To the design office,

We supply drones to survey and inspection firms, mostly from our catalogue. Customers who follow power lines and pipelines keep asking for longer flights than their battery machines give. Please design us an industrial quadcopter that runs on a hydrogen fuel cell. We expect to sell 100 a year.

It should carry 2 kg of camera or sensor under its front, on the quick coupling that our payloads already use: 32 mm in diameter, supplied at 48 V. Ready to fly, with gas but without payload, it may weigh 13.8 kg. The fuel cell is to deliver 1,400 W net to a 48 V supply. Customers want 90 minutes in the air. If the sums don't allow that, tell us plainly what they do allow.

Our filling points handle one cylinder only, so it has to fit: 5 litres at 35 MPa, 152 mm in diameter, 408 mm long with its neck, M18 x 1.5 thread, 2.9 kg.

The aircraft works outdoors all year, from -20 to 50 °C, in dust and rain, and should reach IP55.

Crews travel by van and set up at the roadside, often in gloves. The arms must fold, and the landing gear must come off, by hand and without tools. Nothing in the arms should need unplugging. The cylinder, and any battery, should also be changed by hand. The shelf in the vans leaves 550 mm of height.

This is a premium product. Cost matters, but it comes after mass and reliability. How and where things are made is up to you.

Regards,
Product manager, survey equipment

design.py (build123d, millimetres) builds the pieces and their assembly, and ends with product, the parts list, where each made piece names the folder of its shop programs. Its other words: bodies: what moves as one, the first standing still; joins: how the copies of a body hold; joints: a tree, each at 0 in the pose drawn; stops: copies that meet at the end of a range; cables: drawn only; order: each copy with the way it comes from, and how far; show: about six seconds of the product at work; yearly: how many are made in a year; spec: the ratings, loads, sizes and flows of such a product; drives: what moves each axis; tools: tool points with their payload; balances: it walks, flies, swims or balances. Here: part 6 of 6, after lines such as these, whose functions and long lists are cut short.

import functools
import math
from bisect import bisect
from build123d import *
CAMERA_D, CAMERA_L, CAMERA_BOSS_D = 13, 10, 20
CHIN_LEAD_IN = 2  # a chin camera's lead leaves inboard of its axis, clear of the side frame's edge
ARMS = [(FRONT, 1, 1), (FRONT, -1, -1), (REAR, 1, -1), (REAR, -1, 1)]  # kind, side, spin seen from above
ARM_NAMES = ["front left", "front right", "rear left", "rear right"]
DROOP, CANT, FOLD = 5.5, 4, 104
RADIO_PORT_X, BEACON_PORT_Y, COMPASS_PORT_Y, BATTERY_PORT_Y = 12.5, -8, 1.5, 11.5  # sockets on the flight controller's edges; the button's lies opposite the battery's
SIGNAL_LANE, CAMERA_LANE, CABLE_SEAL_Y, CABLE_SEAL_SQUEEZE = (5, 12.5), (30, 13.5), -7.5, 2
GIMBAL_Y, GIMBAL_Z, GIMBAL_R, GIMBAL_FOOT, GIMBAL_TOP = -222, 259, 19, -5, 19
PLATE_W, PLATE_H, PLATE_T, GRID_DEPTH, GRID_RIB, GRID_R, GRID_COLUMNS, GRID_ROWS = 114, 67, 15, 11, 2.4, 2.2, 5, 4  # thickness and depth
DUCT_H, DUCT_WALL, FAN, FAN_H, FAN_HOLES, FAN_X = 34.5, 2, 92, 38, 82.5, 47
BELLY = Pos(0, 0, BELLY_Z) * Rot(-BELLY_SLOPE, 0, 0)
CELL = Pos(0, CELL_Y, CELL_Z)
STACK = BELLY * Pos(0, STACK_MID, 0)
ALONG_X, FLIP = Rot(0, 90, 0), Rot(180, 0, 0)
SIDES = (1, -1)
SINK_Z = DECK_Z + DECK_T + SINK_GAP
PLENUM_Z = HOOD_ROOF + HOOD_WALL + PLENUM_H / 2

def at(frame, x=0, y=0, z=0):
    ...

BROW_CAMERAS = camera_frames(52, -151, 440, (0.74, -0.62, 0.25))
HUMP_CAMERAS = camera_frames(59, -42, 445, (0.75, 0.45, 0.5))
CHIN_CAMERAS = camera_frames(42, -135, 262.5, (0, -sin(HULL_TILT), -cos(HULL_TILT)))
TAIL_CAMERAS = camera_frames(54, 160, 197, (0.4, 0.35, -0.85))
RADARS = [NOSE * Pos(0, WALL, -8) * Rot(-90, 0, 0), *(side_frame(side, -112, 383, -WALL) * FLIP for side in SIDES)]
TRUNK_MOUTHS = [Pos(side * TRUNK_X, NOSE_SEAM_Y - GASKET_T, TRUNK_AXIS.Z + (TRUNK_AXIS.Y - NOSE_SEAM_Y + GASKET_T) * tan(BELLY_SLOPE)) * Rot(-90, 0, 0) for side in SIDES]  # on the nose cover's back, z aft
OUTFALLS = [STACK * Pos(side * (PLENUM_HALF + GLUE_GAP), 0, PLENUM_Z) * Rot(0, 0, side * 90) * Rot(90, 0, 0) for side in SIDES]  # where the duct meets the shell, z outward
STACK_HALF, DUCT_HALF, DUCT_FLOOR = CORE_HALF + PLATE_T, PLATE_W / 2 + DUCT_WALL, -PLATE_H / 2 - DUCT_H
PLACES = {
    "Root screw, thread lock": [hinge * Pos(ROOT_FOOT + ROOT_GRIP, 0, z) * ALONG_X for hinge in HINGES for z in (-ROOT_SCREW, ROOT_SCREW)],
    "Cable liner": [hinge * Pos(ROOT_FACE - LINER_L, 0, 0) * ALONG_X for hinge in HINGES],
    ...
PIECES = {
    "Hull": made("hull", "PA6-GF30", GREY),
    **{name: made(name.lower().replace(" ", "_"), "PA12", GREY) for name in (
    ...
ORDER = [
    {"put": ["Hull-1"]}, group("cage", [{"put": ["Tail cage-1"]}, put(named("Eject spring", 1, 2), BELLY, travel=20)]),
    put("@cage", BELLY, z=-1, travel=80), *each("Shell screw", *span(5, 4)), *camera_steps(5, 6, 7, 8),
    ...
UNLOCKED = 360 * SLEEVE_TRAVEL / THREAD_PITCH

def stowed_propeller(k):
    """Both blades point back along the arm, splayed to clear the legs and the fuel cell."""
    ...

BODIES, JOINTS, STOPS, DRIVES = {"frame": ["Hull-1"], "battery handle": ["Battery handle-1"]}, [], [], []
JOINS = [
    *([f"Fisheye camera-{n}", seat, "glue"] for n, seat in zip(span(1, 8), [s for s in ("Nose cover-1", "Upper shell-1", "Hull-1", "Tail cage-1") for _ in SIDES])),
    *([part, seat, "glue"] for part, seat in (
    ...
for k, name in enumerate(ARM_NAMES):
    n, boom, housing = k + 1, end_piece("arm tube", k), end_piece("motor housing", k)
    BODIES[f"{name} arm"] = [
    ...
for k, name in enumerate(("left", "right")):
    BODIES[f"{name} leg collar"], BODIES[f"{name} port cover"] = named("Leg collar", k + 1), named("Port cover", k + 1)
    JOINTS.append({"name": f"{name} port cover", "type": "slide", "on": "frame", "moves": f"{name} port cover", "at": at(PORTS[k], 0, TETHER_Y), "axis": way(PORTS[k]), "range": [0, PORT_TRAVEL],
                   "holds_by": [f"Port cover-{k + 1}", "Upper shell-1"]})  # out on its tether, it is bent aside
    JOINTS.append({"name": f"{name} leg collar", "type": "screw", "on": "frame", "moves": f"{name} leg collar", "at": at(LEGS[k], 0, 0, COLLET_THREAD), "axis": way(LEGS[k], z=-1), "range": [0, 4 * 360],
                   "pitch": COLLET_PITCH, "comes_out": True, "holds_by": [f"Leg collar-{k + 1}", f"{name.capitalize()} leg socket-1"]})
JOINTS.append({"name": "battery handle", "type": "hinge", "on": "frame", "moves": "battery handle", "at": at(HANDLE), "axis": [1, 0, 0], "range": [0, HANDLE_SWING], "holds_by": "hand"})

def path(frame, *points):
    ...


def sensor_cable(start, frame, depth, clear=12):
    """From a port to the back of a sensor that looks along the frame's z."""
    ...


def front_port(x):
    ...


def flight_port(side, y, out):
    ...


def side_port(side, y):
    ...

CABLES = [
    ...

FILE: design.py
    *(cable for k, side in enumerate(SIDES) for cable in (
        sensor_cable([*flight_port(side, BEACON_PORT_Y, 48), at(STACK, side * 48, -50, SINK_Z)], PLACES["Beacon"][k], 6, 10), sensor_cable(front_port(side * 20), PLACES["Service socket"][k], 0),
        sensor_cable([*front_port(side * 15), at(STACK, side * 16, -76, PLENUM_Z + 4)], BROW_CAMERAS[k], CAMERA_L),
        sensor_cable([*front_port(side * 25), at(STACK, side * 47.5, -66, SINK_Z)], RADARS[k + 1] * FLIP, 6, 7.5), sensor_cable(front_port(side * 30), Pos(-side * CHIN_LEAD_IN, 0, 0) * CHIN_CAMERAS[k], CAMERA_L),
        sensor_cable([*side_port(side, -12), *path(STACK, (side * 49, -38, SINK_Z + 15), (side * 47, -38, PLENUM_Z + 18))], HUMP_CAMERAS[k], CAMERA_L, 18),
        sensor_cable([*side_port(side, 9), at(STACK, side * 50, 56, 60), *path(BELLY, (side * 23, -25, 56), (side * 24, -22, 27), *((side * CAMERA_LANE[0], y, CAMERA_LANE[1]) for y in (-15, 138)))], TAIL_CAMERAS[k], CAMERA_L, 14)))]


def for_arms(joint, value):
    return {f"{name} {joint}": value for name in ARM_NAMES}


def spun(turns):
    return {f"{name} rotor": spin * 360 * turns for name, (_, _, spin) in zip(ARM_NAMES, ARMS)}


TURNS = 6
STOWED = {joint: value + spun(TURNS).get(joint, 0) for k in range(4) for joint, value in stowed_propeller(k).items()}

product = {
    "name": "Hydrogen fuel cell industrial quadcopter drone",
    "yearly": 100,
    "pieces": PIECES,
    "bodies": BODIES,
    "joins": JOINS,
    "joints": JOINTS,
    "stops": STOPS,
    "drives": DRIVES,
    "cables": CABLES,
    "order": ORDER,
    "balances": True,
    "tools": [{"on": "Payload coupling-1", "at": [0, GIMBAL_Y, GIMBAL_Z - 6], "payload_kg": 2}],
    "show": [{"move": spun(TURNS), "seconds": 3.5, "steady": True}, {"move": STOWED, "seconds": 1}, {"move": for_arms("lock", UNLOCKED), "seconds": 0.8},
             *({"move": {f"{end} {side} fold": FOLD for side in ("left", "right")}, "seconds": 1} for end in ("front", "rear"))],
    "spec": {"grams": 13800,  # 15.8 kg at take-off less the 2 kg payload
             "size": [None, None, 480], "volts": 48, "use": "outdoor", "celsius": [-20, 50],
             "watts": 1400,  # the fuel cell's, net; the battery adds what hover and climb need beyond it
             "ip": 55,  # rim, nose, lidar, bulkhead, battery plug, front liners and belly grommet have seals, the cooling air keeps to its duct, the boards are varnished, and the battery's bay drains
             "flows": [{"of": "air", "bar": 0.002, "in": at(CELL, 45, 0, PLATE_H / 2 - 2), "out": at(CELL, FAN_X + 20, 25, DUCT_FLOOR - FAN_H + 2), "bore": 1},  # down through the cells and the fans
                       {"of": "air", "bar": 0.001, "in": at(TRUNK_MOUTHS[0], 0, 0, -6), "out": at(OUTFALLS[1], 0, 0, -3), "bore": 3}],  # from the inlet filters over the heat sink to the exhaust filters
             "loads": [*({"on": f"Motor base-{n}", "newtons": 78, "way": [0, 0, 1]} for n in (1, 3)),  # twice the thrust in hover
                       {"on": "Payload coupling-1", "newtons": 20}]},
}
